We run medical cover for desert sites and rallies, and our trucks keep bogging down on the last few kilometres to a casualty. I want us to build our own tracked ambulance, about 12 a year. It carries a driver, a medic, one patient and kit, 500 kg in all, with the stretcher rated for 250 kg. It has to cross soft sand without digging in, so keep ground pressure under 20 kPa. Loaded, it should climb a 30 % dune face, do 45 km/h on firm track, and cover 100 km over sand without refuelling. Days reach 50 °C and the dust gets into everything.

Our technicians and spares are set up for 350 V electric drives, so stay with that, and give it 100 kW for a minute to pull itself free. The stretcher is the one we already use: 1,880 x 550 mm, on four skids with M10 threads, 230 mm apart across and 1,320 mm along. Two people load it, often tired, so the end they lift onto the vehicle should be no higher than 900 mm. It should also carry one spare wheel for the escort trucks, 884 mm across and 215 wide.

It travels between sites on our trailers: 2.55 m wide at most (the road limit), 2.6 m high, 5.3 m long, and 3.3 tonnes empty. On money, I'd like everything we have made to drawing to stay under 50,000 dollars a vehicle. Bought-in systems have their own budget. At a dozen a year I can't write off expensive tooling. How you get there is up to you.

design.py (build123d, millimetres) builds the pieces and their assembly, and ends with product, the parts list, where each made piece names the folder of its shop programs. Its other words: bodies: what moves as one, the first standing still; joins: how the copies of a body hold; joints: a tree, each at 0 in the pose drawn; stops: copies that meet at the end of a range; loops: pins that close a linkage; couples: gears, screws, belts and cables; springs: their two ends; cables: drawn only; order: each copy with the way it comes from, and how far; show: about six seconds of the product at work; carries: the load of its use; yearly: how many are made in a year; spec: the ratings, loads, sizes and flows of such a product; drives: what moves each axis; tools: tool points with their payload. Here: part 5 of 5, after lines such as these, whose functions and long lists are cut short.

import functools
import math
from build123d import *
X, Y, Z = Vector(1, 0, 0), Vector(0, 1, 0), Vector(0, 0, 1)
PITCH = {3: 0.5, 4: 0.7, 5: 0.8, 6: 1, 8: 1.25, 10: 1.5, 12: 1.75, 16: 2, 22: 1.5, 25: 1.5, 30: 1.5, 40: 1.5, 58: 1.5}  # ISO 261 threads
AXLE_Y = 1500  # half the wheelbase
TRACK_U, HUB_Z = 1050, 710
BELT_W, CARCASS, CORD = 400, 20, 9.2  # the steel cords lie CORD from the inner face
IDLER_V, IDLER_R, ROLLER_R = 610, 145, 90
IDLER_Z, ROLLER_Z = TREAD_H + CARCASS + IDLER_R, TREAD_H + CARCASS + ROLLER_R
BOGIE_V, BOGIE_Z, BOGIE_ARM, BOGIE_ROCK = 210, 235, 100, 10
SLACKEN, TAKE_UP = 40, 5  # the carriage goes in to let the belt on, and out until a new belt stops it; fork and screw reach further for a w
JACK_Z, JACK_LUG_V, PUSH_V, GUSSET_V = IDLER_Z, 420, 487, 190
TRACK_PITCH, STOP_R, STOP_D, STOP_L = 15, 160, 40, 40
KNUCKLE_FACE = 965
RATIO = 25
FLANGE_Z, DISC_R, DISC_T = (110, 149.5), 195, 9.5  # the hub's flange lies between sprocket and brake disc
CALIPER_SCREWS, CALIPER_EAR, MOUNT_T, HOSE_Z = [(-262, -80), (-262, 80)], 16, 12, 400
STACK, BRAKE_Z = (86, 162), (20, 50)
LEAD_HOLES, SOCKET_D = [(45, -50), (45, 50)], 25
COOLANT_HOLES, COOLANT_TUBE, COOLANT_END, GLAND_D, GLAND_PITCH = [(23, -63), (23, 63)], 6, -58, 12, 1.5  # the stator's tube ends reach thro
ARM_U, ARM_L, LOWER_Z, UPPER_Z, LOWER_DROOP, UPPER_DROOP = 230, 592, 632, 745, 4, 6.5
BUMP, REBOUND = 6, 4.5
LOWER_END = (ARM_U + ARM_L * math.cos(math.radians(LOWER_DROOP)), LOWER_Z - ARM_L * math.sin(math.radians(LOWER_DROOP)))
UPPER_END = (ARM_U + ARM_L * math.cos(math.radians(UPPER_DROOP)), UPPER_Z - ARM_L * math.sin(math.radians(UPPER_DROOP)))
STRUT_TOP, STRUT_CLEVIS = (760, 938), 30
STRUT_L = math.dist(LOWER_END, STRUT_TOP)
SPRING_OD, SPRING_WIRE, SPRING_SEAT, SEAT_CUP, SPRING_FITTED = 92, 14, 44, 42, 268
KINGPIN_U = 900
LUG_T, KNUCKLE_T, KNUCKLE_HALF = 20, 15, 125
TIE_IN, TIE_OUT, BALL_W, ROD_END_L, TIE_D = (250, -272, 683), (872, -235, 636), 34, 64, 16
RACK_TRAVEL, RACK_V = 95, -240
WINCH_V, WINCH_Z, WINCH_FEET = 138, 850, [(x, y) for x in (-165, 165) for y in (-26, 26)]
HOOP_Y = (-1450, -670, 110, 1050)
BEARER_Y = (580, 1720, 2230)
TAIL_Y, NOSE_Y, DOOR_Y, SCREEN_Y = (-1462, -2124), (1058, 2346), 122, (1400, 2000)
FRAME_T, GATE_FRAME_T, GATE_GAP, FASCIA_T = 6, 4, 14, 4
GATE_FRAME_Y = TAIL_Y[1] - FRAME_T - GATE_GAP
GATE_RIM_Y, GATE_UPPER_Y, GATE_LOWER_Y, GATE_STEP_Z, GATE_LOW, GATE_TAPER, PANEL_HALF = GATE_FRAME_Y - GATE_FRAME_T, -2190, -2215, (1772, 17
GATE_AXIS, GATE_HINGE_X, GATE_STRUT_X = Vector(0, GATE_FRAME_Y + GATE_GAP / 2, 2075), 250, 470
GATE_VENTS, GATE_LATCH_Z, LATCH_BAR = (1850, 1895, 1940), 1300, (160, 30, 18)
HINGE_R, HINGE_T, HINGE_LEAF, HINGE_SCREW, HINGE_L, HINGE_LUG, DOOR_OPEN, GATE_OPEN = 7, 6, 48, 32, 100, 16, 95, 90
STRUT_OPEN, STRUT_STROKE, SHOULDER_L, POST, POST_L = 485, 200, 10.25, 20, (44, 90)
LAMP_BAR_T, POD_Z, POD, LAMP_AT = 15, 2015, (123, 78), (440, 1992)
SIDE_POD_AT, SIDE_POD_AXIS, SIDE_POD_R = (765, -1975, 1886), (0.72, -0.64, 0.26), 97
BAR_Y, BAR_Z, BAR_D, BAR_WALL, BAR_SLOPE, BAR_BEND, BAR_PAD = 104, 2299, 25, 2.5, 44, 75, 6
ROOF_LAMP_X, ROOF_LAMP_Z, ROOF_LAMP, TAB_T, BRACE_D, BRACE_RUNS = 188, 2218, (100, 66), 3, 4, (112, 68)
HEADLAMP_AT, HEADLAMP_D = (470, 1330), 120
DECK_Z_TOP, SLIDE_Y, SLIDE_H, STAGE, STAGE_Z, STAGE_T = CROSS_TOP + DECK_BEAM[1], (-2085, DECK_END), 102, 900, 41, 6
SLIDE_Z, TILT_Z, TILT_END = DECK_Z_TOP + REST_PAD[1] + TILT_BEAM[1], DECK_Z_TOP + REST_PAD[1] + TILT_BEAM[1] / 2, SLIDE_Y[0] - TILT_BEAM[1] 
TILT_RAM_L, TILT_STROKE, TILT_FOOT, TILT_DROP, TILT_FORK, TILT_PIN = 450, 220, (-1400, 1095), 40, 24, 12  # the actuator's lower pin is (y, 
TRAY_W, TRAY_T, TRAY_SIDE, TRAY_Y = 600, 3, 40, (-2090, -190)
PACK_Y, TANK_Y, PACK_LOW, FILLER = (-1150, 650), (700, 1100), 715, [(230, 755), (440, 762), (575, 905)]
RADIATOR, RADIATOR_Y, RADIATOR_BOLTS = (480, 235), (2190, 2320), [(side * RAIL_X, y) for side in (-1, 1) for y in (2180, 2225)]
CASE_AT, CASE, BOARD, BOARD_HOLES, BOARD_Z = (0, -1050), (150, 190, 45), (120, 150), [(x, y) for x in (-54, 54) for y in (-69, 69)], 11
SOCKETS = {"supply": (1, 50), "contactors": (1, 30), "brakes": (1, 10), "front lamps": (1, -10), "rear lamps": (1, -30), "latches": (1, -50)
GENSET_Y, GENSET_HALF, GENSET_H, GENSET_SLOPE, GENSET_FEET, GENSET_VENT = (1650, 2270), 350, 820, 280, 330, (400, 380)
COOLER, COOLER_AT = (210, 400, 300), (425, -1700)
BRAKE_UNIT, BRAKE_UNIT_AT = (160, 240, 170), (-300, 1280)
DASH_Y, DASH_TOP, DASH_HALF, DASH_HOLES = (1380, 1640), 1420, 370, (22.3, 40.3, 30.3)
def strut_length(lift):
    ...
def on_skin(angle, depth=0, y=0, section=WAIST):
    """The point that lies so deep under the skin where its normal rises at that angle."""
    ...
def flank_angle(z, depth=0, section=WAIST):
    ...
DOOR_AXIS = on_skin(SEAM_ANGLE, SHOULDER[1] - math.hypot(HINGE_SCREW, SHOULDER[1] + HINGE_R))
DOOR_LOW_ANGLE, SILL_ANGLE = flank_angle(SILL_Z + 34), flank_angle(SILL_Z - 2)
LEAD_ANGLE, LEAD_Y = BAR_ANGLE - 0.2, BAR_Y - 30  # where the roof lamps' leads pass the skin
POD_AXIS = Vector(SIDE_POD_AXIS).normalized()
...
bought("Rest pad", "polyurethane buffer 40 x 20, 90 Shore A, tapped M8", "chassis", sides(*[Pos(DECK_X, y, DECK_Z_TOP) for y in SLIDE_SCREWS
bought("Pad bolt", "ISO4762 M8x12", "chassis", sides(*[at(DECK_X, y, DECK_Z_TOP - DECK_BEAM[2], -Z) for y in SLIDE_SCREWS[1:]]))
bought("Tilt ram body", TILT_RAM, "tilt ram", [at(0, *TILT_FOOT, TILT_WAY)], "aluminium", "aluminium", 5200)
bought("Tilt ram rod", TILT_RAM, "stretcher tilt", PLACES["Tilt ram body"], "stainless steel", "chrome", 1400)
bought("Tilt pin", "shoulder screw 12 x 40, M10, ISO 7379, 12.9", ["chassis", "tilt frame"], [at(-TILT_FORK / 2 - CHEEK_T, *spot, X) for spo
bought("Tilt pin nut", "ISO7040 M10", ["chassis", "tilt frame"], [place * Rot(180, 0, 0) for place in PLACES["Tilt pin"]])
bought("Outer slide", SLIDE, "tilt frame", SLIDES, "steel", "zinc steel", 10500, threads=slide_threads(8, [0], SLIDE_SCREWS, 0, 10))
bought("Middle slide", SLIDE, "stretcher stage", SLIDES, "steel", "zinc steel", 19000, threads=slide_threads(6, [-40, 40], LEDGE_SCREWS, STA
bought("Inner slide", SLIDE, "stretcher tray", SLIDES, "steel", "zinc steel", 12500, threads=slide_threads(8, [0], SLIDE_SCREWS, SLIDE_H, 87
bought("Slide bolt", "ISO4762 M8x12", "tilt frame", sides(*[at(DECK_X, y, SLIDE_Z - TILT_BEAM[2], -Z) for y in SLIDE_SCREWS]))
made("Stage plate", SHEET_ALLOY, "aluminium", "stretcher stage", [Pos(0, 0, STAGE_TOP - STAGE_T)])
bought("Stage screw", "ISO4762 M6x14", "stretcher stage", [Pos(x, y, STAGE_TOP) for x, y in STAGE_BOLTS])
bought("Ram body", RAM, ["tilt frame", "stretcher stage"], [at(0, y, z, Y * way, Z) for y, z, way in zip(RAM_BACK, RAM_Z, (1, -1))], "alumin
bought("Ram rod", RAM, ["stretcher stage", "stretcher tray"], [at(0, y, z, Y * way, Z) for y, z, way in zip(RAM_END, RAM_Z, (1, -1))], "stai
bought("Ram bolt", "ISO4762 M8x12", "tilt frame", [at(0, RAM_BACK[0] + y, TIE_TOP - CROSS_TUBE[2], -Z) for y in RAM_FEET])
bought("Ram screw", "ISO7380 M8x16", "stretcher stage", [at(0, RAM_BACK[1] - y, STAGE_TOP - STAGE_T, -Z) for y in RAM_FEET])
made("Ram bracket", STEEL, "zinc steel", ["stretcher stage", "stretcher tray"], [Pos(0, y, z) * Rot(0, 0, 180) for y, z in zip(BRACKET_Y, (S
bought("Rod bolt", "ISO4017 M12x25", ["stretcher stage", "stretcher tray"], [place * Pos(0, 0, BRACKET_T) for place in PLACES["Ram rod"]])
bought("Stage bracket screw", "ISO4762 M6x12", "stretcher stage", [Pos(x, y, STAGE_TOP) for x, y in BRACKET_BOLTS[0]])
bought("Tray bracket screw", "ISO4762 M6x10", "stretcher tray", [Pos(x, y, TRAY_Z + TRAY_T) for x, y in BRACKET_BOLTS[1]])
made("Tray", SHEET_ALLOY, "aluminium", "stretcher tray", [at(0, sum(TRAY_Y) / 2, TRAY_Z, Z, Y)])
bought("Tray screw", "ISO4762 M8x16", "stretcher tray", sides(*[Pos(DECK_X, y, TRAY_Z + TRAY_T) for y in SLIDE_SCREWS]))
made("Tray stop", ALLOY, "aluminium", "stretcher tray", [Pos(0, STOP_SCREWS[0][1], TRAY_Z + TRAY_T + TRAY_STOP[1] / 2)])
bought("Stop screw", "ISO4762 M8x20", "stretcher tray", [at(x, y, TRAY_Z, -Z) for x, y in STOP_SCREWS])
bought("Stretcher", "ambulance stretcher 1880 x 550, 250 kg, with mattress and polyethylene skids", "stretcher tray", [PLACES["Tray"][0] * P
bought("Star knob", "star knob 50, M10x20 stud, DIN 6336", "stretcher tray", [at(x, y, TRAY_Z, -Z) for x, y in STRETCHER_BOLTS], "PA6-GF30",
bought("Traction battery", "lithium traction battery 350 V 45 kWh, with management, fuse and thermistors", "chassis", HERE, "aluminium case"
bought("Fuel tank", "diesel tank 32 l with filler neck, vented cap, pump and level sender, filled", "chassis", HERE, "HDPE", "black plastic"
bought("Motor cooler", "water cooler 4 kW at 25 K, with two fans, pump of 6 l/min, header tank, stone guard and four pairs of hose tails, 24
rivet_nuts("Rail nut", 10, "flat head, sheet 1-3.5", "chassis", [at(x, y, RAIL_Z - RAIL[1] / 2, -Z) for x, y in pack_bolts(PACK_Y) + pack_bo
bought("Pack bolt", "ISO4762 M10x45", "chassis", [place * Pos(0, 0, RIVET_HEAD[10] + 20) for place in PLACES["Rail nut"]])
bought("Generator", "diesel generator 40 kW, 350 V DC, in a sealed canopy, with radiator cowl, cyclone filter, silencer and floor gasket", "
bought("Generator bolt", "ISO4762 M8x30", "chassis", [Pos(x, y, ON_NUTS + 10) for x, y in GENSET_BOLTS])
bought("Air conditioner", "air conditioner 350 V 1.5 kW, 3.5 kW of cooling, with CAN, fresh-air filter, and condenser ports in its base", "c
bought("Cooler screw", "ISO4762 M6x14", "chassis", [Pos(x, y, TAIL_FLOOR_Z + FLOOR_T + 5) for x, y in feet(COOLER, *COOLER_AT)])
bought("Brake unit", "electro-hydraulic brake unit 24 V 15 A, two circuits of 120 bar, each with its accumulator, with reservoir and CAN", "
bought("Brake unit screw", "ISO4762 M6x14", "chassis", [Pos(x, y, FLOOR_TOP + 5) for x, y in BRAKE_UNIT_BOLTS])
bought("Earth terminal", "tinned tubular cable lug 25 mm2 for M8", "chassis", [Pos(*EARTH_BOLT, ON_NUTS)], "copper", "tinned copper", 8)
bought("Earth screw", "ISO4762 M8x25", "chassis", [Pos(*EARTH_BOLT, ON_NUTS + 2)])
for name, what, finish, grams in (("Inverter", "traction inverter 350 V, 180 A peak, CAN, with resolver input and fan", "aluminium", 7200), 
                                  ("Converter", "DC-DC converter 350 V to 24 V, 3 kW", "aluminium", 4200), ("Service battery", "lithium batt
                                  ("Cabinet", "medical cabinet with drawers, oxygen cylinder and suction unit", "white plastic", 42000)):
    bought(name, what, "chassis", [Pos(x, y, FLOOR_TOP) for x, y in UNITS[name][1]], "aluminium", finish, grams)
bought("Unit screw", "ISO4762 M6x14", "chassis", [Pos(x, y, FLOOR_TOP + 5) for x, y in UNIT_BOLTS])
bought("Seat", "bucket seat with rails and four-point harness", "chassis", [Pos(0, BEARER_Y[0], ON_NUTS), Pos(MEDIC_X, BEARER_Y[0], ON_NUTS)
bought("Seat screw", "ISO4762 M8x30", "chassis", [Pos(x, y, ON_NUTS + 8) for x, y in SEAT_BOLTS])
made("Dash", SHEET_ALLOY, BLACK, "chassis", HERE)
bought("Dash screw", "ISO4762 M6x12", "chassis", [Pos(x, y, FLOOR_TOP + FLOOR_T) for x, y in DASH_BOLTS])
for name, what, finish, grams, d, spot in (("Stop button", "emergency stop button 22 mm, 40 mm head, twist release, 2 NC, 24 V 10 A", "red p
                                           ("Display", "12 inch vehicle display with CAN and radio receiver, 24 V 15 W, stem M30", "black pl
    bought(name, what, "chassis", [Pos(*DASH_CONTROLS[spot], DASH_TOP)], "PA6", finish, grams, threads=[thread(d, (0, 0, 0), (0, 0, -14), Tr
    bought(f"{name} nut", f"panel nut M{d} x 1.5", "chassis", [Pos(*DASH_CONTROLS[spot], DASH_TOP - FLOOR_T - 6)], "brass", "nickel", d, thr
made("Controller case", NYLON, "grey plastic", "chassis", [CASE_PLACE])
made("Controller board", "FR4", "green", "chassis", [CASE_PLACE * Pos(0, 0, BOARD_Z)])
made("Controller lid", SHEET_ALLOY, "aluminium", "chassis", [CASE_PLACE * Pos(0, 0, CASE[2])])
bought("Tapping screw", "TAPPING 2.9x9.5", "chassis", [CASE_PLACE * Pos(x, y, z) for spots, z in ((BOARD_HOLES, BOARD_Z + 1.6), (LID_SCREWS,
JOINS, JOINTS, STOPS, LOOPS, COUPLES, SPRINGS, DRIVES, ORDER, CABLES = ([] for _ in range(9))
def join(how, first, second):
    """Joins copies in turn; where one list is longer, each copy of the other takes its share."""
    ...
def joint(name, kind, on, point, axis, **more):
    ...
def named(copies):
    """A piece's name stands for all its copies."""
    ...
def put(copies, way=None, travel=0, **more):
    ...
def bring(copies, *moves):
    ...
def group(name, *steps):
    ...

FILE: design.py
def corner(index, name, sx, sy):
    """Joins, joints and bench assembly of one corner; gives the steps that hang it on the chassis."""
    out, end = X * sx, Y * sy

    def of(piece, *which):
        copies = every(piece)[index * len(PLACES[piece]) // 4:(index + 1) * len(PLACES[piece]) // 4]
        return [copies[k] for k in which] if which else copies

    def spot(u, v, z):
        return [sx * u, sy * (AXLE_Y + v), z]

    def body(part):
        return f"{name} {part}"

    def fit(piece, way=None, travel=0, *which):
        return put(of(piece, *which), way, travel)

    def fit_group(part, way, travel):
        return put("@" + body(part), way, travel)

    # Suspension: a four-bar of hinges, with the coil-over on the lower pivot
    lift, lower, upper, top = -Y * sx, spot(LOWER_END[0], 0, LOWER_END[1]), spot(UPPER_END[0], 0, UPPER_END[1]), spot(STRUT_TOP[0], 0, STRUT_TOP[1])
    strut = (Vector(top) - Vector(lower)).normalized()
    joint(body("lower arm"), "hinge", "chassis", spot(ARM_U, 0, LOWER_Z), lift, range=[-REBOUND, BUMP], holds_by="load")
    joint(body("upper arm"), "hinge", "chassis", spot(ARM_U, 0, UPPER_Z), lift)
    joint(body("upright"), "hinge", body("lower arm"), lower, lift)
    joint(body("damper"), "hinge", body("upright"), lower, lift)
    joint(body("damper rod"), "slide", body("damper"), lower, strut, range=[strut_length(BUMP) - STRUT_L, strut_length(-REBOUND) - STRUT_L])
    joint(body("knuckle"), "hinge", body("upright"), spot(KINGPIN_U, 0, HUB_Z), Z)
    joint(body("tie rod"), "ball", "rack" if sy > 0 else "chassis", spot(*TIE_IN), (Vector(spot(*TIE_OUT)) - Vector(spot(*TIE_IN))).normalized(), range=[-9, 9])
    LOOPS.extend([{"between": [body("upper arm"), body("upright")], "at": upper, "axis": list(Y)}, {"between": [body("damper rod"), "chassis"], "at": top, "axis": list(Y)},
                  {"between": [body("tie rod"), body("knuckle")], "at": spot(*TIE_OUT), "axis": list(Z), "type": "ball"}])
    STOPS.extend({"joint": body("lower arm"), "at": a, "between": of("Damper rod") + of("Damper body")} for a in (-REBOUND, BUMP))
    SPRINGS.append({"copy": of("Coil spring")[0], "from": [body("damper"), list(Vector(lower) + strut * SPRING_SEAT)], "to": [body("damper rod"), list(Vector(lower) + strut * (SPRING_SEAT + SPRING_FITTED))]})
    # Hub drive and track; a positive turn drives forward
    hub = spot(TRACK_U, 0, HUB_Z)
    joint(body("track frame"), "hinge", body("knuckle"), hub, X, range=[-TRACK_PITCH, TRACK_PITCH], holds_by="load")
    joint(body("hub"), "hinge", body("knuckle"), hub, -X)
    joint(body("rotor"), "hinge", body("knuckle"), hub, -X)
    COUPLES.append({"follows": body("rotor"), "drive": body("hub"), "ratio": -RATIO, "between": of("Reducer sun") + of("Reducer ring"), "unit": True})
    DRIVES.append({"joint": body("hub"), "by": of("Motor stator") + of("Motor rotor"), "rated": 960, "peak": 2400, "speed": 3180, "brake": True})
    STOPS.extend({"joint": body("track frame"), "at": a, "between": of("Track hanger") + of("Pitch stop")} for a in (-TRACK_PITCH, TRACK_PITCH))
    for k, (v, z) in enumerate(PIVOTS):
        joint(body(f"bogie {k + 1}"), "hinge", body("track frame"), spot(TRACK_U, v, z), X * sy, range=[-BOGIE_ROCK, BOGIE_ROCK], holds_by="load")
        STOPS.extend({"joint": body(f"bogie {k + 1}"), "at": a, "between": of("Axle tube", 2 * k + (a > 0)) + of("Track side", 0)} for a in (-BOGIE_ROCK, BOGIE_ROCK))
    joint(body("jack screw"), "hinge", body("track frame"), spot(TRACK_U, JACK_LUG_V, JACK_Z), end, range=[-360 * TAKE_UP / PITCH[16], 360 * SLACKEN / PITCH[16]])
    joint(body("carriage"), "slide", body("track frame"), spot(TRACK_U, IDLER_V, IDLER_Z), end, range=[-SLACKEN, TAKE_UP])
    COUPLES.append({"follows": body("carriage"), "drive": body("jack screw"), "ratio": -PITCH[16] / 360, "between": of("Push plate") + of("Jack screw")})
    for k, ((axle, (v, z)), holder) in enumerate(zip(AXLE_AT.items(), AXLE_IN)):
        joint(body(axle), "hinge", body(holder), spot(TRACK_U, v, z), -X)
        COUPLES.append({"follows": body(axle), "drive": body("hub"), "between": of("Sprocket") + (of("Idler", 2 * k) if k < 2 else of("Roller", 2 * k - 4)), "belt": of("Belt")[0]})

    # Welds are MAG, with 309L wire on the stainless steps; the webs' necks are bevelled at the bench and welded through. Every screw without a lock nut is set with thread-locking fluid.
    for first, second in (("Arm leg", "Arm web"), ("Arm eye", "Arm web"), ("Upright deck", "Kingpin boss"), ("Knuckle lug", "Knuckle plate"), ("Steering arm", "Knuckle plate"), ("Pitch stop", "Knuckle plate"), ("Pitch ring", "Track hanger"), ("Track side", "Track top"), ("Track gusset", "Track top"),
                          ("Track gusset", "Track hanger"), ("Caliper mount", "Track top"), ("Track side", "Jack lug"), ("Slider", "Push plate"), ("Bogie plate", "Bogie tube"), ("Pivot ear", "Housing side")):
        join("weld", of(first), of(second))
    for deck in of("Upright deck"):
        join("weld", of("Inner cheek") + of("Outer cheek"), [deck])
    join("weld", of("Track side", 0) + of("Track top"), of("Track hanger"))
    join("weld", of("Track side", 1), of("Caliper mount"))
    join("weld", of("Slider") + of("Track side"), of("Idler tube"))
    join("weld", of("Bogie plate", 0, 1, 0, 1, 2, 3, 2, 3), of("Axle tube"))
    join("weld", of("Pivot ear"), [f"Rail-{1 + (sx > 0)}"])
    for first, second in (("Arm bush", "Arm eye"), ("Kingpin bush", "Kingpin boss"), ("Motor stator", "Spindle"), ("Motor rotor", "Rotor shaft"), ("Rotor bearing inner", "Rotor shaft"),
                          ("Hub bearing outer", "Hub"), ("Hub seal", "Hub"), ("Wave washer", "Spindle"), ("Bump stop", "Damper rod"), ("Carrier dowel", "Spindle"), ("Pitch bush", "Pitch ring"), ("Bogie bush", "Bogie tube"), ("Wheel bearing outer", "Axle tube"), ("Wheel bearing inner", "Axle"),
                          ("Idler bearing outer", "Idler tube"), ("Idler bearing inner", "Idler axle")):
        join("press", of(first), of(second))
    join("glue", of("Resolver rotor"), of("Rotor shaft"))
    join("press", of("Rotor bearing outer", 0), of("End shield"))

    for k, part in enumerate(("lower arm", "upper arm")):
        eyes, along = range(4 * k, 4 * k + 4), Vector(out.X, 0, -math.tan(math.radians((LOWER_DROOP, UPPER_DROOP)[k])))
        ORDER.append(group(body(part), fit("Arm web", None, 0, k), fit("Arm leg", Z - out * along.Z, 40, 2 * k, 2 * k + 1), fit("Arm eye", -along, 50, *eyes[:2]), fit("Arm eye", along, 50, *eyes[2:]),
                           *[fit("Arm bush", end * side, 20, *(2 * eye + (side > 0) for eye in eyes)) for side in (-1, 1)], *[fit("Short sleeve", end * side, 45, *eyes[side > 0::2]) for side in (-1, 1)]))
    ORDER.append(group(body("upright"), fit("Kingpin boss"), fit("Upright deck", Z, 120, 1), put(of("Inner cheek") + of("Outer cheek"), -Z, 180), fit("Upright deck", -Z, 30, 0), fit("Kingpin bush", -Z, 35, 0), fit("Kingpin bush", Z, 35, 1)))
    ORDER.append(group(body("strut"), put(of("Damper body") + of("Damper rod") + of("Bump stop")), fit("Coil spring", strut, 335), fit("Spring retainer", strut, 70), fit("Long sleeve", end, 115, 2), fit("Strut sleeve", end, 45)))
    ORDER.append(group(body("knuckle"), fit("Knuckle plate"), put(of("Knuckle lug") + of("Steering arm"), -out, 30), fit("Pitch stop", out, 45), put(of("Hub socket", 0) + of("Hub plug", 0), -out, 25), put(of("Hub socket", 1) + of("Hub plug", 1), -out, 25)))
    ORDER.append(group(body("rotor"), fit("Rotor shaft"), put(of("Motor rotor") + of("Motor stator"), out, 165),
                       *[put(of("Rotor bearing outer", k) + of("Rotor bearing inner", k), out * side, 70) for k, side in enumerate((-1, 1))], fit("Key", Z, 10)))
    ORDER.append(group(body("hub"), fit("Hub"), fit("Hub spacer", out, 110), *[put(of("Hub bearing outer", k) + of("Hub bearing inner", k), out * side, 45) for k, side in enumerate((-1, 1))], fit("Hub seal", -out, 20), fit("Sprocket", -out, 60), fit("Service disc", out, 55), fit("Sprocket screw", out, 75)))
    ORDER.append(group(body("drive"), fit("Spindle"), fit("Carrier dowel", out, 25), fit("Wave washer", -out, 195), fit_group("rotor", -out, 235), fit("End shield", -out, 135), put(of("Brake body") + of("Brake disc"), -out, 55), fit("Brake screw", -out, 50),
                       put(of("Resolver stator") + of("Resolver rotor"), -out, 25), fit("Resolver screw", -out, 25), fit_group("hub", out, 180), put(of("Reducer carrier") + of("Reducer ring") + of("Reducer sun"), out, 45), fit("Carrier screw", out, 90),
                       fit("Hub cap", out, 15), fit("Cap screw", out, 95)))
    ORDER.append(group(body("carriage"), fit("Idler tube", None, 0, 0), fit("Slider", -out, 25, 0), fit("Slider", out, 25, 1), fit("Push plate", -end, 25)))
    for k in (0, 1):
        ORDER.append(group(body(f"bogie {k + 1}"), fit("Bogie plate", None, 0, 2 * k), put(of("Bogie tube", k) + of("Axle tube", 2 * k, 2 * k + 1), out, 35), fit("Bogie plate", out, 35, 2 * k + 1),
                           fit("Bogie bush", -out, 30, 2 * k), fit("Bogie bush", out, 30, 2 * k + 1), fit("Long sleeve", out, 115, k)))
    wheels, bearings, bolts = ([[copy for piece in pieces for copy in of(piece)[k::2]] for k in (0, 1)]
                               for pieces in (("Idler", "Roller"), ("Idler bearing outer", "Idler bearing inner", "Wheel bearing outer", "Wheel bearing inner"), ("Idler bolt", "Wheel bolt")))
    ORDER.append(group(body("track"), fit("Track side", None, 0, 0), put(of("Idler tube", 1) + of("Jack lug"), out, 20), fit("Track side", out, 20, 1), fit("Track top", Z, 20), fit("Track hanger", -out, 20), fit("Track gusset", out, 120), fit("Caliper mount", out, 20), fit("Pitch ring", -out, 45),
                       fit("Pitch bush", -out, 25, 0), fit("Pitch bush", out, 25, 1), fit("Jack screw", -end, 120), fit("Jack nut", end, 110, 0), fit("Jack nut", end, 100, 1), fit_group("carriage", end, 130), put(["@" + body("bogie 1"), "@" + body("bogie 2")], -Z, 90), fit("Bogie bolt", out, 155), fit("Bogie nut", -out, 30),
                       put(bearings[0], -out, 20), put(of("Idler axle") + of("Axle"), out, 150), put(bearings[1], out, 40),
                       put(wheels[0], -out, 40), put(wheels[1], out, 25), put(bolts[0], -out, 120), put(bolts[1], out, 120),
                       fit_group("drive", out, 55), fit_group("knuckle", -out, 65), fit("Spindle screw", -out, 45), fit("Tube gland", -out, 55),
                       fit("Caliper", Y, 220), fit("Caliper screw", out, 30)))
    tie = (Vector(spot(*TIE_OUT)) - Vector(spot(*TIE_IN))).normalized()
    ORDER.append(group(body("tie rod"), fit("Tie rod"), fit("Tie rod nut", -tie, 40, 0), fit("Tie rod nut", tie, 40, 1), *[put(of("Rod end", k) + of("Rod end ball", k), tie * side, 30) for k, side in enumerate((-1, 1))]))
    return [put(["@" + body("lower arm"), "@" + body("upper arm")], out, 60), fit("Pivot bolt", -end, 95, 0, 2), fit("Pivot bolt", end, 95, 1, 3), fit("Pivot nut", end, 30, 0, 2), fit("Pivot nut", -end, 30, 1, 3),
            fit_group("strut", out, 110), fit("Strut bolt", end, 95), fit("Strut nut", -end, 35), fit_group("upright", out, 80), fit("Lower through bolt", -end, 265), fit("Lower through nut", end, 25), fit("Upper bolt", -end, 70, 0), fit("Upper bolt", end, 70, 1),
            fit_group("track", out, 200), fit("Kingpin", Z, 320), fit("Kingpin bolt", -Z, 30), fit_group("tie rod", -end, 70), fit("Ball bolt", -end, 55, 0), fit("Ball bolt", Z, 55, 1),
            put(of("Belt"), in_place="wound")]  # it is endless: with the tensioner slack and the outer wheels off, it is pulled on from the side


joint("rack", "slide", "chassis", RACK_AT, X, range=[-RACK_TRAVEL, RACK_TRAVEL])
DRIVES.append({"joint": "rack", "by": ["Rack housing-1", "Rack bar-1"], "rated": 9000, "peak": 12000, "speed": 60})
RUNNING_GEAR = [step for index, (name, signs) in enumerate(CORNERS.items()) for step in corner(index, name, *signs)]

# Chassis
for rail in every("Rail"):
    join("weld", "Outrigger", [rail])
join("weld", every("Housing half")[::2], every("Housing half")[1::2])
join("weld", "Housing side", every("Housing half")[::2])
join("weld", "Housing side", every("Housing half")[1::2])
join("weld", "Outrigger", every("Housing half")[1::2])
join("weld", ["Toe bar-1", "Rack pad-1"], "Housing half")
join("weld", "Winch pad", ["Housing half-2"])
ORDER.append(group("winch seat", put("Housing half-2"), put("Winch pad", -Z, 90)))
for k, (end, top) in enumerate(((-Y, "@winch seat"), (Y, "Housing half-4"))):
    ORDER.append(group(f"housing {k + 1}", put(f"Housing half-{2 * k + 1}"), put(every("Housing side")[2 * k:2 * k + 2], Z, 100), put(top, Z, 100), put(("Toe bar", "Rack pad")[k], -end, 20)))
ORDER += [put("Outrigger"), put("Rail", Y, 3400), put(["@housing 1", "@housing 2"], -Z, 30),
          put(every("Pivot ear")[:4] + every("Pivot ear")[8:12], -Z, 200), put(every("Pivot ear")[4:8] + every("Pivot ear")[12:], -Z, 200)]

# Cage
HOOPS = ["Handle hoop-1", "Hoop-1", "Bar hoop-1", "Hoop-2"]
for rail in every("Rail"):
    join("weld", "Bearer", [rail])
join("weld", HOOPS, every("Bearer")[:4])
for k in (0, 1):
    join("weld", "Longeron", HOOPS[k:k + 2] * 2)
    join("weld", every("Door head", "Door sill"), [HOOPS[2 + k]])
    join("weld", "Deck beam", [f"Cross tube-{k + 1}"])
    join("weld", "Side step", [f"Bearer-{3 + 2 * k}"])
for first, second in (("Cross tube", HOOPS[:2]), ("Deck beam", "Spare beam"), ("Deck beam", "Tail frame"), ("Tail tube", "Tail frame"), ("Tail tube", "Handle hoop"), ("Nose bow", HOOPS[3:]), ("Nose bow", ["Bearer-7"]),
                      ("Long post", [HOOPS[3], "Tail frame-1"]), ("Tilt cheek", "Deck beam"), ("Foot lug", ["Cross tube-1"])):
    join("weld", first, second)
ORDER += [put("Bearer", Z, 20), put(HOOPS, Y, 45), put(every("Longeron")[:4] + ["Door head-1", "Door sill-1"], -X, 80), put(every("Longeron")[4:] + ["Door head-2", "Door sill-2"], X, 80), put("Cross tube", Y, 45), put("Deck beam", Z, 20),
          put("Spare beam", -Z, 20), put("Tail tube", -Y, 20), put("Tail frame", -Y, 20), put("Nose bow", Y + Z, 30), put("Side step", -Z, 20), put(every("Long post")[:2], Y, 90), put(every("Long post")[2:], Y, 25),
          put("Tilt cheek", Z, 55), put("Foot lug", Y - Z, 20)]

# Floors, power and control
join("glue", "Floor", every("Bearer")[:5])
join("glue", "Nose floor", ["Bearer-4", "Bearer-6", "Bearer-7"])
join("glue", "Tail floor", "Spare beam")
join("glue", "Bulkhead", "Handle hoop")
ORDER.append(group("controller", put("Controller case"), put("Controller board", Z, 40), put(every("Tapping screw")[:4], Z, 40), put("Controller lid", Z, 10), put(every("Tapping screw")[4:], Z, 15)))
ORDER.append(group("dash", put("Dash"), put(every("Stop button", "Joystick", "Display"), Z, 55), put(every("Stop button nut", "Joystick nut", "Display nut"), -Z, 50)))
CLINCH_NUTS = iter(every("Clinch nut"))
for name, count, way in (("Floor", len(UNIT_BOLTS), -Z), ("Nose floor", len(DASH_BOLTS + BRAKE_UNIT_BOLTS), -Z), ("Tail floor", 4, -Z), ("Fascia", len(GRILLE_SCREWS), -Y)):
    nuts = [next(CLINCH_NUTS) for _ in range(count)]
    join("press", nuts, name)
    ORDER.append(group(name.lower(), put(name), put(nuts, way, 10)))
join("snap", "Grommet", ["Floor-1"] * len(FLOOR_HOLES) + ["Nose floor-1"] * 2)
join("crimp", "Floor nut", [f"Bearer-{(HOOP_Y + BEARER_Y).index(round(place.position.Y)) + 1}" for place in PLACES["Floor nut"]])
join("crimp", "Rail nut", [f"Rail-{1 + (place.position.X > 0)}" for place in PLACES["Rail nut"]])
join("crimp", "Trim nut", ["Ledge-1"] * 4 + ["Band-1"] * 4 + ["Door rail-3"] * 2 + ["Door rail-6"] * 2)
ORDER.append(group("ledge", put("Ledge"), put(every("Trim nut")[:4], Y, 18)))
ORDER += [put(["Rack housing-1", "Rack bar-1"], -Y, 40), put("Rack screw", -Y, 150), bring("@nose floor", Z * 135, Y * -4000), bring("@floor", Z * 80, Y * -2700), *[put(copy, Z, 10) for copy in every("Grommet")], put("Floor nut", Z, 25), put("@ledge", -Y, 10), put("Ledge screw", Y, 25),
          put("@tail floor", -Z, 20), put("Bulkhead", -Y, 20), put("Earth terminal", Z, 10), put("Earth screw", Z, 30), put("Air conditioner", Z, 10), put("Cooler screw", Z, 20),
          put("Rail nut", -Z, 25), bring("Cabinet", Z * 5, Y * 230, Z * 250, X * -900), bring("Seat-2", Z * 5, Y * 60, Z * 1300), bring("Seat-1", Z * 5, Y * 520, Z * 1300),
          put(every("Seat screw")[0:4:2] + every("Seat screw")[5::2], Z, 1300), bring(every("Seat screw")[1:4:2], Z * 32, Y * 60, Z * 1300), bring(every("Seat screw")[4::2], Z * 32, Y * -60, Z * 1300),
          put("Rest pad", Z, 10), bring(every("Pad bolt")[:2], Z * -130, X * -900), bring(every("Pad bolt")[2:], Z * -130, X * 900),
          put("@controller", Z, 20), put("Contactor box", Z, 20), bring(["Inverter-1", "Inverter-3", "Converter-1"], Z * 15, X * -900), bring(["Inverter-2", "Inverter-4", "Service battery-1"], Z * 15, X * 900),
          bring("Unit screw", Z * 120, X * -1300), put("Generator", Z, 10), put("Generator bolt", Z, 35), put("Brake unit", Z, 10), put("Brake unit screw", Z, 20), put("@dash", Z, 20), put("Dash screw", Z, 16)]

# Stretcher gear: two stages, each pushed by its own actuator, on a frame that a third one tilts once both are out
GATE_UP = {"tailgate latch": 90, "tailgate": 85}
joint("tilt frame", "hinge", "chassis", (0, SLIDE_Y[0], TILT_Z), X)
joint("tilt ram", "hinge", "chassis", (0, *TILT_FOOT), X)
joint("stretcher tilt", "slide", "tilt ram", (0, *TILT_FOOT), TILT_WAY, range=[0, TILT_STROKE], after={**GATE_UP, "stretcher stage": STAGE, "stretcher tray": STAGE})
LOOPS.append({"between": ["stretcher tilt", "tilt frame"], "at": [0, *TILT_HEAD], "axis": list(X)})
DRIVES.append({"joint": "stretcher tilt", "by": ["Tilt ram body-1", "Tilt ram rod-1"], "rated": 10000, "peak": 12000, "speed": 9})
for name, on, k in (("stretcher stage", "tilt frame", 1), ("stretcher tray", "stretcher stage", 2)):
    joint(name, "slide", on, (0, sum(SLIDE_Y) / 2, SLIDE_Z), -Y, range=[0, STAGE], after=GATE_UP)
    DRIVES.append({"joint": name, "by": [f"Ram body-{k}", f"Ram rod-{k}"], "rated": 2000, "peak": 2500, "speed": 50})
for beam in every("Tilt beam"):
    join("weld", "Tilt tie", [beam])
join("weld", "Head lug", ["Tilt tie-3"])
join("press", "Tilt bush", "Tilt beam")
ORDER.append(group("tilt frame", put("Tilt tie"), put("Head lug", -Z, 10), put("Tilt beam-1", -X, 10), put("Tilt beam-2", X, 10), put(every("Tilt bush")[1:3], -X, 25), put(every("Tilt bush")[::3], X, 25), put("Tilt sleeve-1", -X, 65), put("Tilt sleeve-2", X, 65),
                   *[put([f"{name} slide-{k}" for name in ("Outer", "Middle", "Inner")], Z, 10) for k in (1, 2)], put("Slide bolt", -Z, 70), put(["Ram body-1", "Ram rod-1"], Z, 10), put("Ram bolt", -Z, 50)))
ORDER.append(group("stage", put("Stage plate"), put("Ram bracket-1", -Z, 10), put("Stage bracket screw", Z, 15), put(["Ram body-2", "Ram rod-2"], Z, 10), put("Ram screw", -Z, 20), put("Ram bracket-2", -Y, 10), put("Rod bolt-2", -Y, 30)))
ORDER.append(group("tray", put("Tray"), put("Tray stop", Z, 10), put("Stop screw", -Z, 25)))
ORDER += [put(["Tilt ram body-1", "Tilt ram rod-1"], TILT_WAY, 60), put("@tilt frame", Z, 70), put("Tilt bolt-1", -X, 105), put("Tilt bolt-2", X, 105), put("Tilt nut-1", X, 30), put("Tilt nut-2", -X, 30),
          bring("Tilt pin", X * 130, Y * 150, Z * 1400), bring("Tilt pin nut", X * -140, Y * 150, Z * 1400),
          put("@stage", Z, 110), put("Stage screw", Z, 20), put("Rod bolt-1", Y, 30), put("@tray", Z, 10),
          bring(every("Tray screw", "Tray bracket screw"), Z * 45, Y * -2200), put("Stretcher", Z, 45), bring("Star knob", Z * -20.5, Y * -2200)]

# Winch and spare wheel
join("linked", "Winch rope", "Winch drum")
joint("winch", "hinge", "chassis", (0, WINCH_Y, WINCH_Z), X)
DRIVES.append({"joint": "winch", "by": ["Winch frame-1", "Winch drum-1"], "rated": 350, "peak": 450, "speed": 120, "brake": True})
ORDER.append(group("spare", put(["Spare tyre-1", "Spare rim-1"]), put("Wheel clamp", Z, 170), put("Cradle bar", -Z, 20), put("Wheel clamp bolt", -Z, 105), put("Cradle post", Z, 20)))
ORDER += [put(["Winch frame-1", "Winch drum-1"], Z, 5), put("Winch screw", Z, 30), put("Winch rope", in_place="wound"), put("@spare", -Y, 900), put("Cradle nut-1", -X, 45), put("Cradle nut-3", X, 45), put("Cradle rod", -Z, 300), put(every("Cradle nut")[1::2], -Z, 25)]

# Skin, bonded to the cage and edge to edge with polyurethane, which also fills the gaps round the floors
HANDS = [("Left", -X, 0), ("Right", X, 1)]
join("glue", "Roof", HOOPS)
for name in ("Tail roof", "Left upper tail", "Right upper tail", "Left lower tail", "Right lower tail"):
    join("glue", name, ["Handle hoop-1", "Tail frame-1"])
for name in ("Brow", "Left side glass", "Right side glass", "Left nose side", "Right nose side"):
    join("glue", name, HOOPS[3:])
join("glue", every("Bonnet", "Left nose side", "Right nose side"), "Fascia")
join("glue", every("Brow", "Bonnet"), "Windscreen")
join("glue", "Headlamp", "Fascia")
join("glue", "Door head", "Roof")
join("glue", "Door seal", ["Bar hoop-1"])
ORDER += [put("Door seal-1", Z * 0.3 - X, 60), put("Door seal-2", Z * 0.3 + X, 60), put("Roof", Z, 60), put("Tail roof", Z, 60), put("Bonnet", Z, 60)]
for side, out, k in HANDS:
    for name in (f"{side} upper quarter-1", f"Lower quarter-{k + 1}"):
        join("glue", [name], HOOPS[:3])
    join("glue", [f"Sill-{k + 1}"], HOOPS[2:])
    for first, second in (("skirt", "lower tail"), ("lower tail", "upper tail"), ("nose side", "side glass")):
        join("glue", f"{side} {first}", f"{side} {second}")
    for name, neighbours in (("upper tail", "Tail roof"), ("side glass", every("Brow", "Windscreen", "Bonnet")), ("upper quarter", ["Roof-1", f"Lower quarter-{k + 1}"])):
        join("glue", f"{side} {name}", neighbours)
    join("glue", f"{side} side pod", f"{side} upper tail")
    join("glue", f"{side} side pod", [f"Side lamp-{k + 1}"])
    join("glue", f"{side} corner block", [f"{side} lower tail-1", f"Reflector-{k + 1}"])
    pod = Vector(out.X * POD_AXIS.X, POD_AXIS.Y, POD_AXIS.Z)
    ORDER += [*[put(name, out, 60) for name in (f"Lower quarter-{k + 1}", f"Sill-{k + 1}", *(f"{side} {part}" for part in ("upper quarter", "lower tail", "upper tail", "nose side", "side glass", "skirt", "corner block")))],
              put(f"{side} side pod", pod, 30), put(f"Side lamp-{k + 1}", pod, 30), put(f"Side handle-{k + 1}", out, 20)]
ORDER += [put("@fascia", Y, 20), put("Grille", Y, 10), put("Grille screw", Y, 15), put("Headlamp", Y, 70), put("Reflector", -Y, 10)]


def place_of(copy):
    name, number = copy.rsplit("-", 1)
    return Plane(PLACES[name][int(number) - 1])


def along_own_axis(copies, travel):
    """Screws, nuts and caps that each go in along their own z axis."""
    return [put(copy, place_of(copy).z_dir, travel) for copy in named(copies)]


def from_cabin(copies, travel, *with_it, first=Y * 0, height=1800):
    """The same from inside: they are handed in through the windscreen's opening, and past the seats."""
    steps = []
    for copy in named(copies):
        moves = [place_of(copy).z_dir * travel, first]
        start = place_of(copy).origin + moves[0] + first
        lane = math.copysign(445, start.X)
        steps.append(bring([copy, *with_it], *moves, Vector(lane - start.X, 0, (height or start.Z) - start.Z), Y * (900 - start.Y), X * -lane, Y * 550, Z * 700))
    return steps


# Light bar and ledge
join("weld", "Lamp tab", "Light bar")
join("weld", every("Inner brace", "Outer brace"), "Light bar")
join("weld", every("Inner brace", "Outer brace"), every("Lamp tab")[::2] + every("Lamp tab")[1::2])
join("press", "Bar plug", "Light bar")
join("press", "Lead grommet", every("Left upper quarter", "Right upper quarter"))
join("press", "Lamp insert", "Roof lamp shell")  # melted in
join("glue", "Roof lamp", "Roof lamp shell")
join("glue", "Ledge cap", "Ledge")
join("glue", "Gate seal", "Tail frame")
for k in (0, 1):
    ORDER.append(group(f"lamp {k + 1}", put(f"Roof lamp shell-{k + 1}"), *along_own_axis(every("Lamp insert")[2 * k:2 * k + 2], 15), put(f"Roof lamp-{k + 1}", Y, 75)))
ORDER.append(group("light bar", put("Light bar"), put("Lamp tab", -Z, 20), put("Inner brace-1", -Y, 20), put(["Inner brace-2", *every("Outer brace")], Y, 20), put(["@lamp 1", "@lamp 2"], -Z, 90), *along_own_axis("Lamp screw", 15), *along_own_axis("Bar plug", 18)))
ORDER += [*from_cabin("Handle screw", 65), *along_own_axis(every("Bar saddle", "Lead grommet"), 10), put("@light bar", Z, 40), *along_own_axis("Bar bolt", 95), *from_cabin("Bar nut", 65),
          *along_own_axis("Ledge cap", 20), put("Gate seal", -Y, 10)]

# Doors and tailgate: gas struts lift each against the stops of its hinges
GAS_TUBES, GAS_RODS = every("Door gas tube", "Gate gas tube"), every("Door gas rod", "Gate gas rod")
LID_AXES = [(flipped(DOOR_AXIS) + Y * DOOR_MIDDLE, Y), (DOOR_AXIS + Y * DOOR_MIDDLE, -Y), (GATE_AXIS, -X)]
for k, (lid, (pivot, axis)) in enumerate(zip(LIDS, LID_AXES)):
    top, latch = (DOOR_OPEN, DOOR_OPEN, GATE_OPEN)[k], Plane(LATCHES[k])
    joint(lid, "hinge", "chassis", pivot, axis, range=[0, top], after={lid + " latch": 90}, holds_by=[GAS_TUBES[k], GAS_RODS[k]])
    joint(lid + " latch", "hinge", lid, latch.origin, latch.z_dir, range=[0, 90])
    STOPS.append({"joint": lid, "at": top, "between": [every("Door leaf", "Gate leaf")[2 * k], "Roof-1" if lid in DOORS else "Tail frame-1"]})
    DRIVES.append({"joint": lid + " latch", "by": [f"Latch case-{k + 1}", f"Latch pawl-{k + 1}"], "rated": 4, "peak": 8, "speed": 90})
for name, lid, (fixed, moving), pin in zip(STRUT_NAMES, STRUT_LIDS, STRUT_ENDS, STRUT_PINS):
    joint(name, "hinge", "chassis", fixed, pin)
    joint(name + " tube", "slide", name, fixed, (moving - fixed).normalized(), range=[STRUT_OPEN - STRUT_STROKE - (moving - fixed).length, STRUT_OPEN - (moving - fixed).length])
    LOOPS.append({"between": [name + " tube", lid], "at": list(moving), "axis": list(pin)})
for side, out, k in HANDS:
    ribs, rails, screws = every("Door rib")[2 * k:2 * k + 2], every("Door rail")[3 * k:3 * k + 3], every("Door hinge screw")[8 * k:8 * k + 8]
    for rib_copy in ribs:
        join("weld", rails, [rib_copy])
        join("glue", [f"Door skin-{k + 1}", f"{side} door window-1"], [rib_copy])
    join("weld", [f"Short post-{k + 1}"], ribs[1:])
    ORDER.append(group(DOORS[k], put(rails), put(ribs[0], -Y, 20), put(ribs[1], Y, 20), put(f"Short post-{k + 1}", -out, 20), *along_own_axis(every("Trim nut")[8 + 2 * k:10 + 2 * k], 18), put(f"Door skin-{k + 1}", out, 40), put(f"{side} door window", out, 40),
                       *[put([f"Roof leaf-{n}", f"Door leaf-{n}"], Z, 20) for n in (2 * k + 1, 2 * k + 2)], *along_own_axis(screws[4:], 45)))
    ORDER += [put("@" + DOORS[k], out + Z * 0.6, 150), *from_cabin(screws[:4], 60)]
for first, second in (("Latch bar", "Gate frame"), (every("Short post")[2:], "Gate frame")):
    join("weld", first, second)
for first, second in ((every("Gate panel", "Left gate corner", "Right gate corner"), "Gate frame"), ("Band cap", "Band"), ("Vent plug", every("Left gate corner", "Right gate corner")), ("Red cross", "Gate panel"), ("Lamp bar", every("Gate panel", "Left gate corner", "Right gate corner")),
                      ("Lamp board", every("Left gate corner", "Right gate corner")), (every("Left tail lens", "Right tail lens", "Antenna pod", "Antenna"), "Lamp bar")):
    join("glue", first, second)
ORDER.append(group("band", put("Band"), put(every("Trim nut")[4:8], Y, 18)))
ORDER.append(group("tailgate", put("Gate frame"), put(every("Latch bar") + every("Short post")[2:], Y, 20), *[put([f"Frame leaf-{n}", f"Gate leaf-{n}"], Y, 20) for n in (1, 2)], put("Gate hinge screw", -Y, 15),
                   put("Gate panel", -Y, 20), put(every("Left gate corner", "Right gate corner"), -Y, 20), *along_own_axis("Vent plug", 12), put("@band", -Y, 20), put("Band strap", Y, 10), put("Band screw", Y, 30), *along_own_axis("Band cap", 10), put(every("Red cross", "Lamp board"), -Y, 20), put("Lamp bar", -Y, 20),
                   put(every("Left tail lens", "Right tail lens", "Antenna"), -Y, 20), put("Antenna pod", -Y, 50)))
ORDER += [put("@tailgate", -Y, 120), *from_cabin("Frame hinge screw", 60)]
for k in range(len(LIDS)):
    ORDER += [*from_cabin(f"Latch case-{k + 1}", 2, f"Latch pawl-{k + 1}", first=Z * 550), *from_cabin(every("Door latch screw", "Gate latch screw")[2 * k:2 * k + 2], (27, 27, 22)[k], first=Z * 550)]
for k in range(len(STRUT_NAMES)):
    ORDER += [*from_cabin(GAS_RODS[k], 0, GAS_TUBES[k], first=Plane(FIXED_POSTS[k]).z_dir * 20 + Y * 40 * (k > 1), height=None), *from_cabin(every("Strut screw")[k::4], 30, first=Y * 40 * (k > 1))]
ORDER += [put("Brow", Z, 60), put("Windscreen", Z, 60), put("Traction battery", -Z, 180), put("Fuel tank", -Z, 240), put("Motor cooler", -Z, 110), put("Pack bolt", -Z, 55), *RUNNING_GEAR]


def cable(d, finish, *route):
    """A route of corners, rounded to three and a half diameters; a body's name stands before the corners that it carries."""
    body, spots = "chassis", []
    for item in route:
        if isinstance(item, str):
            body = item
        else:
            spots.append((body, Vector(item)))
    through = []
    for k, ((first, a), (second, b)) in enumerate(zip(spots, spots[1:])):
        way, back = (b - a).normalized(), min(3.5 * d, 0.48 * (b - a).length)
        through += [[first, list(a + way * back * (k > 0)), list(way)], [second, list(b - way * back * (k < len(spots) - 2)), list(way)]]
    CABLES.append({"d": d, "finish": finish, "through": through})


def socket(name, lane):
    """From the controller's socket out to that lane beside its case."""
    side, y = SOCKETS[name]
    return [(side * x, CASE_AT[1] + y, LOOM_Z) for x in (BOARD[0] / 2 - 1, lane)]


def up_the_wall(sx, y, top, depth=60):
    """Under the skin, from the floor to that angle."""
    first = flank_angle(FLOOR_TOP + 90, depth)
    return [(sx * p.X, y, p.Z) for p in (on_skin(first + (top - first) * k / 5, depth) for k in range(6))]


# Supply rails
#   350 V: traction battery (45 kWh, 400 A) and generator (115 A) -> contactor box (fuses, precharge) -> four inverters (30 A each, 75 A for a minute), converter (9 A), air conditioner (5 A).
#          It floats, watched by an insulation monitor. The cables' screens bond all its cases to the contactor box, and a lead of its own bonds that to cage and floor at the earth screw.
#   24 V:  converter (125 A) -> service battery and its fuse block -> controller (20 A fuse), steering rack (32 A), winch (50 A), stretcher actuators (12, 12 and 9 A), brake unit (15 A), motor cooler (10 A).
#   5 V:   the controller's own regulator (1 A, 42 V in), for its processor and CAN transceiver. Each 24 V line that leaves the board has a blade fuse on it, and each CAN socket a TVS array.
# Loads and inputs
#   Hub motor: its inverter, by a screened three-phase cable (75 A, 180 A peak) to the knuckle's inner plug. Resolver, thermistor and brake: the 12-core cable to the outer plug.
#   Service brakes: pulling the joystick back brakes with the motors, and through the brake unit with the discs.
#   Spring brakes (4 x 1 A): socket "brakes", looped through the inverters with the drive bus. Contactor coils (1 A): socket "contactors".
#   Stop button: socket "stop"; it opens the 24 V feed of coils, brakes and body bus, so that hubs, actuators and winch are cut and the spring brakes close. Steering and brake unit stay alive, and the discs come full on.
#   Joystick, display, rack, brake unit and generator: "dash bus". Actuators, winch, motor cooler and air conditioner have their own drivers: "body bus", whose cores run on in their supply cables. Latch motors (3 x 1 A): "latches".
#   Head and roof lamps (6 A): "front lamps". Side and tail lamps (0.4 A): "rear lamps". The antenna's lead goes to the display's receiver.
#   A radio key, read by the display, opens the latches from outside, and runs stretcher or winch only while it is held down. The tilt runs only with both stages on their outer end switches, and they only with the frame down.
HIGH, LOW, LOOM_Z = "#e8701a rubber", "black rubber", FLOOR_TOP + BOARD_Z + 6
BRAKE_PORT_Y = BRAKE_UNIT_AT[1] - BRAKE_UNIT[1] / 2 + 20

for name, (sx, sy) in CORNERS.items():
    hole_y = DRIVE_HOLES[1][sy > 0]
    for (up, v), d in zip(LEAD_HOLES, (14, 7)):  # the phases lie in a black sleeve outside the cabin
        def spot(u, v, z):
            return sx * u, sy * (AXLE_Y + v), z

        wide, y, z = math.copysign(85, v), hole_y + math.copysign(8, v), HUB_Z + up
        under_floor = [spot(DRIVE_HOLES[0], -150, 785), (sx * DRIVE_HOLES[0], y, 800)] if sy < 0 else [spot(DRIVE_HOLES[0], -150, 785), spot(DRIVE_HOLES[0], -400, 860 + v / 5), (sx * DRIVE_HOLES[0], y, 860 + v / 5)]
        cable(d, LOW, f"{name} knuckle", spot(KNUCKLE_FACE - KNUCKLE_T - 36, v, z), spot(872, v, z), f"{name} upper arm", spot(790, wide, z + 5), spot(640, wide, 728), spot(500, wide, 748), "chassis", *under_floor[v < 0 and sy < 0:],
              (sx * DRIVE_HOLES[0], y, FLOOR_TOP + 50), (sx * 380, y, FLOOR_TOP + 50))
        cable(d - 3, HIGH if d > 10 else LOW, f"{name} knuckle", spot(KNUCKLE_FACE, v, z), spot(KNUCKLE_FACE + STACK[0] - 12, v, z))  # phases, and the thermistor
    for depth, r in ((14, 26), (32, 58)):  # resolver and brake
        cable(2.5, LOW, f"{name} knuckle", spot(KNUCKLE_FACE, 50, z), spot(KNUCKLE_FACE + depth, 52, z + 2), spot(KNUCKLE_FACE + depth, r * 0.743, HUB_Z + r * 0.669))
    for k, (up, v) in enumerate(COOLANT_HOLES):  # coolant out and back, in EPDM hose of 6 mm bore with ear clips; it slides in loops along the arm, and is clipped under the bearers
        lane, wide, port = 350 + 15 * k + 30 * (sy > 0), math.copysign(103, v), (RADIATOR_Y[0] + 30 + 30 * k, 680 + 40 * (sy > 0))
        along_rail = [(sx * lane, y, z) for y, z in ((-1250, 783), (-1050, 883), (1000, 883), (1200, 783))] * (sy < 0)
        cable(11, LOW, f"{name} knuckle", spot(KNUCKLE_FACE + COOLANT_END, v, HUB_Z + up), spot(872, v, HUB_Z + up), f"{name} upper arm", spot(790, wide, 745), spot(640, wide, 728), spot(500, wide, 748), "chassis", spot(lane, wide, 783), *along_rail,
              (sx * lane, port[0] - 130, 783), (sx * lane, *port), (sx * RADIATOR[0] / 2, *port))
    # Brake line, one circuit an axle: steel pipe on the chassis, then braided hose that is clipped to the arm and to the track hanger
    hole, port_z, caliper_u = (BRAKE_HOLE[0] + 5 * sx, BRAKE_HOLE[1] + 5 * sy), 1020 - 10 * sy, KNUCKLE_FACE + FLANGE_Z[1] + 42
    along_rail = [(sx * 418, y, z) for y, z in ((hole[1], 905), (hole[1], 860), (-900, 883), (-1250, 783))] if sy < 0 else [(sx * 418, hole[1], 905), (sx * 418, 1250, 783)]
    cable(6, LOW, (hole[0], BRAKE_PORT_Y, port_z), (*hole, port_z), (*hole, 905), *along_rail, spot(418, 122, 783), f"{name} upper arm", spot(500, 122, 748), spot(640, 122, 728), spot(790, 135, 740),
          f"{name} knuckle", spot(925, 150, 700), spot(925, 150, 500), spot(925, 0, 450), f"{name} track frame", spot(1010, 0, HOSE_Z), spot(caliper_u, 0, HOSE_Z), spot(caliper_u, 0, HUB_Z - DISC_R - 30))
cable(20, HIGH, (*PACK_HOLE, 885), (*PACK_HOLE, 1010), (PACK_HOLE[0], -390, 1010))
cable(18, HIGH, (-GENSET_HALF, 1800, 1010), (-470, 1800, 1010), (-470, -170, 1010), (-30, -170, 1030), (-30, -390, 1030))
cable(8, HIGH, (-130, -480, 980), (-225, -480, 980))
for z in (962, 978):  # plus and minus, 25 mm2 each
    cable(11, LOW, (-310, -580, z), (-310, -655, z), (320, -655, z), (320, -585, z))
for sx in (-1, 1):
    cable(16, HIGH, (sx * 90, -570, 1000), (sx * 90, -800, 990), (sx * 160, -800, 990))
    cable(16, HIGH, (sx * 40, -570, 1020), (sx * 40, -1220, 1000), (sx * 160, -1220, 990))
    cable(7, LOW, (sx * 270, -1000, 970), (sx * 270, -1100, 970))
cable(7, LOW, (-160, -1345, 970), (160, -1345, 970))
cable(7, LOW, *socket("drive bus", 110), (-110, -960, LOOM_Z), (-160, -960, LOOM_Z))
cable(6, LOW, *socket("brakes", 135), (135, -975, LOOM_Z), (160, -975, LOOM_Z))
cable(8, LOW, *socket("supply", 105), (105, -700, LOOM_Z), (190, -610, LOOM_Z), (190, -550, LOOM_Z), (230, -550, LOOM_Z))
cable(5, LOW, *socket("contactors", 118), (118, -570, LOOM_Z))
cable(5, LOW, *socket("stop", 140), (-150, -600, LOOM_Z), (-150, 1470, LOOM_Z), (*DASH_CONTROLS["stop"], LOOM_Z), (*DASH_CONTROLS["stop"], DASH_TOP - 47))
cable(7, LOW, *socket("dash bus", 150), (-150, -700, LOOM_Z + 10), (-162, -600, LOOM_Z + 10), (-162, 1540, LOOM_Z), (*DASH_CONTROLS["screen"], LOOM_Z), (*DASH_CONTROLS["screen"], DASH_TOP - 20))
cable(6, LOW, (8, 1540, DASH_TOP - 20), (8, 1540, 1320), (*DASH_CONTROLS["stick"], 1320), (*DASH_CONTROLS["stick"], DASH_TOP - 45))
cable(6, LOW, (-8, 1540, DASH_TOP - 20), (-8, 1540, 1000), (-8, RACK_HOLE[1], 1000), (-8, RACK_HOLE[1], 760))
cable(6, LOW, (0, 1548, DASH_TOP - 20), (0, 1548, 1100), (420, 1548, 1100), (420, 1760, 1100), (GENSET_HALF, 1760, 1100))
cable(12, LOW, (320, -295, 965), (320, -200, 965), (430, -200, 965), (430, RACK_HOLE[1], 985), (8, RACK_HOLE[1], 985), (8, RACK_HOLE[1], 760))
cable(14, LOW, (230, -500, 1050), (130, -620, 1050), (110, WINCH_HOLE[1], 1030), (*WINCH_HOLE, 1030), (*WINCH_HOLE, 855), (90, -1440, 855), (90, -1550, 855), (148, WINCH_Y + 40, 855))
cable(5, LOW, *socket("body bus", 100), (-100, WINCH_HOLE[1], LOOM_Z), (-14, WINCH_HOLE[1], LOOM_Z), (-14, WINCH_HOLE[1], 855), (-90, -1440, 855), (-90, -1550, 855), (-148, WINCH_Y + 40, 855))
cable(8, LOW, (230, -450, 1090), (185, -450, 1090), (185, -1300, 1090), (185, -1300, 1240), (-160, -1300, 1240), (-160, -1300, 1190), "tilt ram", *[Vector(x, *TILT_FOOT) + TILT_WAY * 110 for x in (-160, -115)])
cable(8, LOW, (230, -400, 1100), (130, -400, 1100), (130, -1330, 1100), (130, -1330, 1240), (130, -2020, 1240), "tilt frame", (-130, -2020, 1270), (-130, -2020, RAM_Z[0]), (-75, -2020, RAM_Z[0]))
cable(8, LOW, (230, -350, 1110), (110, -350, 1110), (110, -1330, 1110), (110, -1330, 1255), (110, -2040, 1255), "tilt frame", (110, -2040, TIE_TOP + 9), (110, -850, TIE_TOP + 9),
      "stretcher stage", (110, -400, TIE_TOP + 12), (110, -400, RAM_Z[1]), (75, -400, RAM_Z[1]))

cable(8, LOW, (290, -295, 1000), (290, -180, 1000), (415, -180, 1000), (415, 1110, 1000), (-270, 1110, 1000), (-270, BRAKE_PORT_Y, 1000))
cable(6, LOW, (-4, 1534, DASH_TOP - 20), (-4, 1534, 1250), (-300, 1534, 1250), (-300, 1534, 1050), (-300, BRAKE_UNIT_AT[1] + BRAKE_UNIT[1] / 2 - 20, 1050))
cable(8, LOW, (350, -295, 1000), (350, -215, 1000), (430, -215, 1000), (430, RACK_HOLE[1] + 12, 1000), (0, RACK_HOLE[1] + 12, 1000), (0, RACK_HOLE[1] + 12, 870), (60, 1400, 870), (60, 1600, 870), (222, 1750, 870), (222, RADIATOR_Y[0], 870))
cable(8, "grey rubber", (120, TANK_Y[1], 855), (100, 1400, 855), (100, 1850, 855), (100, 1850, ON_NUTS))  # fuel hose
cable(42, "stainless steel", (-100, 2090, ON_NUTS), (-100, 2090, 780), (-330, 2090, 680))  # exhaust hose
cable(9, HIGH, (70, -570, 1045), (70, -1380, 1070), (COOLER_AT[0], -1380, 1090), (COOLER_AT[0], -1380, 1260), (COOLER_AT[0], COOLER_AT[1] + COOLER[1] / 2 - 20, 1260))
cable(7, "#7ab829 rubber", *[(EARTH_BOLT[0], EARTH_BOLT[1] + y, ON_NUTS + z) for y, z in ((14, 4.5), (55, 4.5), (100, 25))])
# Lamps and latches
LAMP_BACK, GATE_IN = NOSE_Y[1] + FASCIA_T - 62, GATE_RIM_Y - 18
for sx, turn, door in zip((-1, 1), (flipped, Vector), DOORS):
    cable(7, LOW, *socket("front lamps", 147), (147, -700, LOOM_Z + 10), (175, -600, LOOM_Z + 10), (175, -150, LOOM_Z), (sx * 450, -150, 975), (sx * 450, 2180, 1000), (sx * HEADLAMP_AT[0], 2180, HEADLAMP_AT[1]), (sx * HEADLAMP_AT[0], LAMP_BACK, HEADLAMP_AT[1]))
    cable(4, LOW, *socket("front lamps", 141), (141, -700, LOOM_Z + 18), (175, -600, LOOM_Z + 18), (175, -120, 985), (sx * 455, -110, 985),
          *up_the_wall(sx, LEAD_Y, LEAD_ANGLE, 40), turn(on_skin(LEAD_ANGLE, -16, LEAD_Y)), turn(BAR_FOOT - BAR_WAY * 70 + Y * (BAR_Y + LEAD_SIDE)),
          turn(BAR_FOOT + BAR_WAY * 30 + Y * (BAR_Y + LEAD_SIDE)), turn(BAR_HALF[1] - BAR_WAY * 30 + Y * BAR_Y), (sx * 370, BAR_Y, BAR_Z), (sx * ROOF_LAMP_X, BAR_Y, BAR_Z + 3), (sx * ROOF_LAMP_X, BAR_Y, ROOF_LAMP_Z + 42))
    cable(5, LOW, *socket("rear lamps", 100), (100, -1400, 1000), (sx * 400, -1400, 1000), *up_the_wall(sx, -1400, 0.15, 75), turn(Vector(SIDE_POD_AT) - POD_AXIS * 150), turn(Vector(SIDE_POD_AT) - POD_AXIS * 6))
    cable(5, LOW, *socket("rear lamps", 108), (108, -1390, 1000), (sx * 400, -1390, 1000), *up_the_wall(sx, -1390, 0.8, 85), (sx * 420, -2050, 1965), "tailgate", (sx * 420, GATE_IN, 1960), (sx * (LAMP_AT[0] + 36), GATE_IN, LAMP_AT[1]))
    for z in (LAMP_AT[1] - 0.6, LAMP_AT[1] + 0.6):  # the sheath ends behind the panel, and only the two cores turn through it into the plug
        cable(1, LOW, "tailgate", *[(sx * (LAMP_AT[0] + x), y, z) for x, y in ((36, GATE_IN), (46, GATE_IN), (46, GATE_UPPER_Y - 4), (36, GATE_UPPER_Y - 4))])
    cable(5, LOW, *socket("latches", 124), (124, -1380, 1000), (sx * 400, -1380, 1000), *up_the_wall(sx, -1380, 0.85, 95), turn(on_skin(0.85, 95, 400)), door, *up_the_wall(sx, 470, 0.6, 60)[:1:-1], turn(on_skin(DOOR_LOW_ANGLE, TUBE_DEPTH + 35, 470)),
          turn(on_skin(DOOR_LOW_ANGLE, TUBE_DEPTH + 35, DOOR_MIDDLE - 58)))
cable(5, LOW, *socket("latches", 130), (130, -1370, 1000), (400, -1370, 1000), *up_the_wall(1, -1370, 0.9, 105), (380, -2050, 1955), "tailgate", (380, GATE_IN, 1950), (380, GATE_IN, 1360), (90, GATE_IN, 1360), (30, GATE_FRAME_Y + 35, 1360), (30, GATE_FRAME_Y + 35, GATE_LATCH_Z + 14))
cable(5, LOW, (0, 1532, DASH_TOP - 20), (0, 1532, 1300), (470, 1500, 1300), (470, 1150, 1930), (300, 1000, 2030), (300, -1500, 2020), (200, -2050, 1965), "tailgate", (200, GATE_IN, 1960), (0, GATE_IN, POD_Z), (0, LAMP_BAR_Y - LAMP_BAR_T, POD_Z))


def hubs(angle):
    return {f"{name} hub": angle for name in CORNERS}


def springs(*lifts):
    return {f"{name} lower arm": lift for name, lift in zip(CORNERS, lifts)}


product = {
    "name": "Four-track desert rescue ambulance",
    "yearly": 12,
    "pieces": PIECES,
    "bodies": CARRIED,
    "joins": JOINS,
    "joints": JOINTS,
    "stops": STOPS,
    "loops": LOOPS,
    "couples": COUPLES,
    "springs": SPRINGS,
    "drives": DRIVES,
    "tools": [{"on": "Stretcher-1", "at": [0, sum(TRAY_Y) / 2, TRAY_Z + 125], "payload_kg": 250}],
    "carries": [{"on": ["Stretcher-1"], "newtons": 2500}, {"on": ["Seat-1"], "newtons": 1000}, {"on": ["Seat-2"], "newtons": 1000}],
    "cables": CABLES,
    "order": ORDER,
    "show": [{"move": {**hubs(240), "rack": 80, **springs(5, 0, 0, 5)}, "seconds": 1.3}, {"move": {**hubs(480), "rack": -80, **springs(0, 5, 5, 0)}, "seconds": 1.3}, {"move": {**hubs(600), "rack": 0, **springs(0, 0, 0, 0), **{lid + " latch": 90 for lid in LIDS}}, "seconds": 0.8},
             {"move": {lid: GATE_OPEN for lid in LIDS}, "light": True, "seconds": 1.2}, {"move": {"stretcher stage": STAGE, "stretcher tray": STAGE, "winch": 360}, "seconds": 1.2},
             {"move": {"stretcher tilt": TILT_STROKE}, "seconds": 0.8}],
    "spec": {"size": [2 * TRACK_U + BELT_W, None, BAR_Z + BAR_D / 2], "grams": 2_600_000, "volts": 350, "watts": 100_000},
}
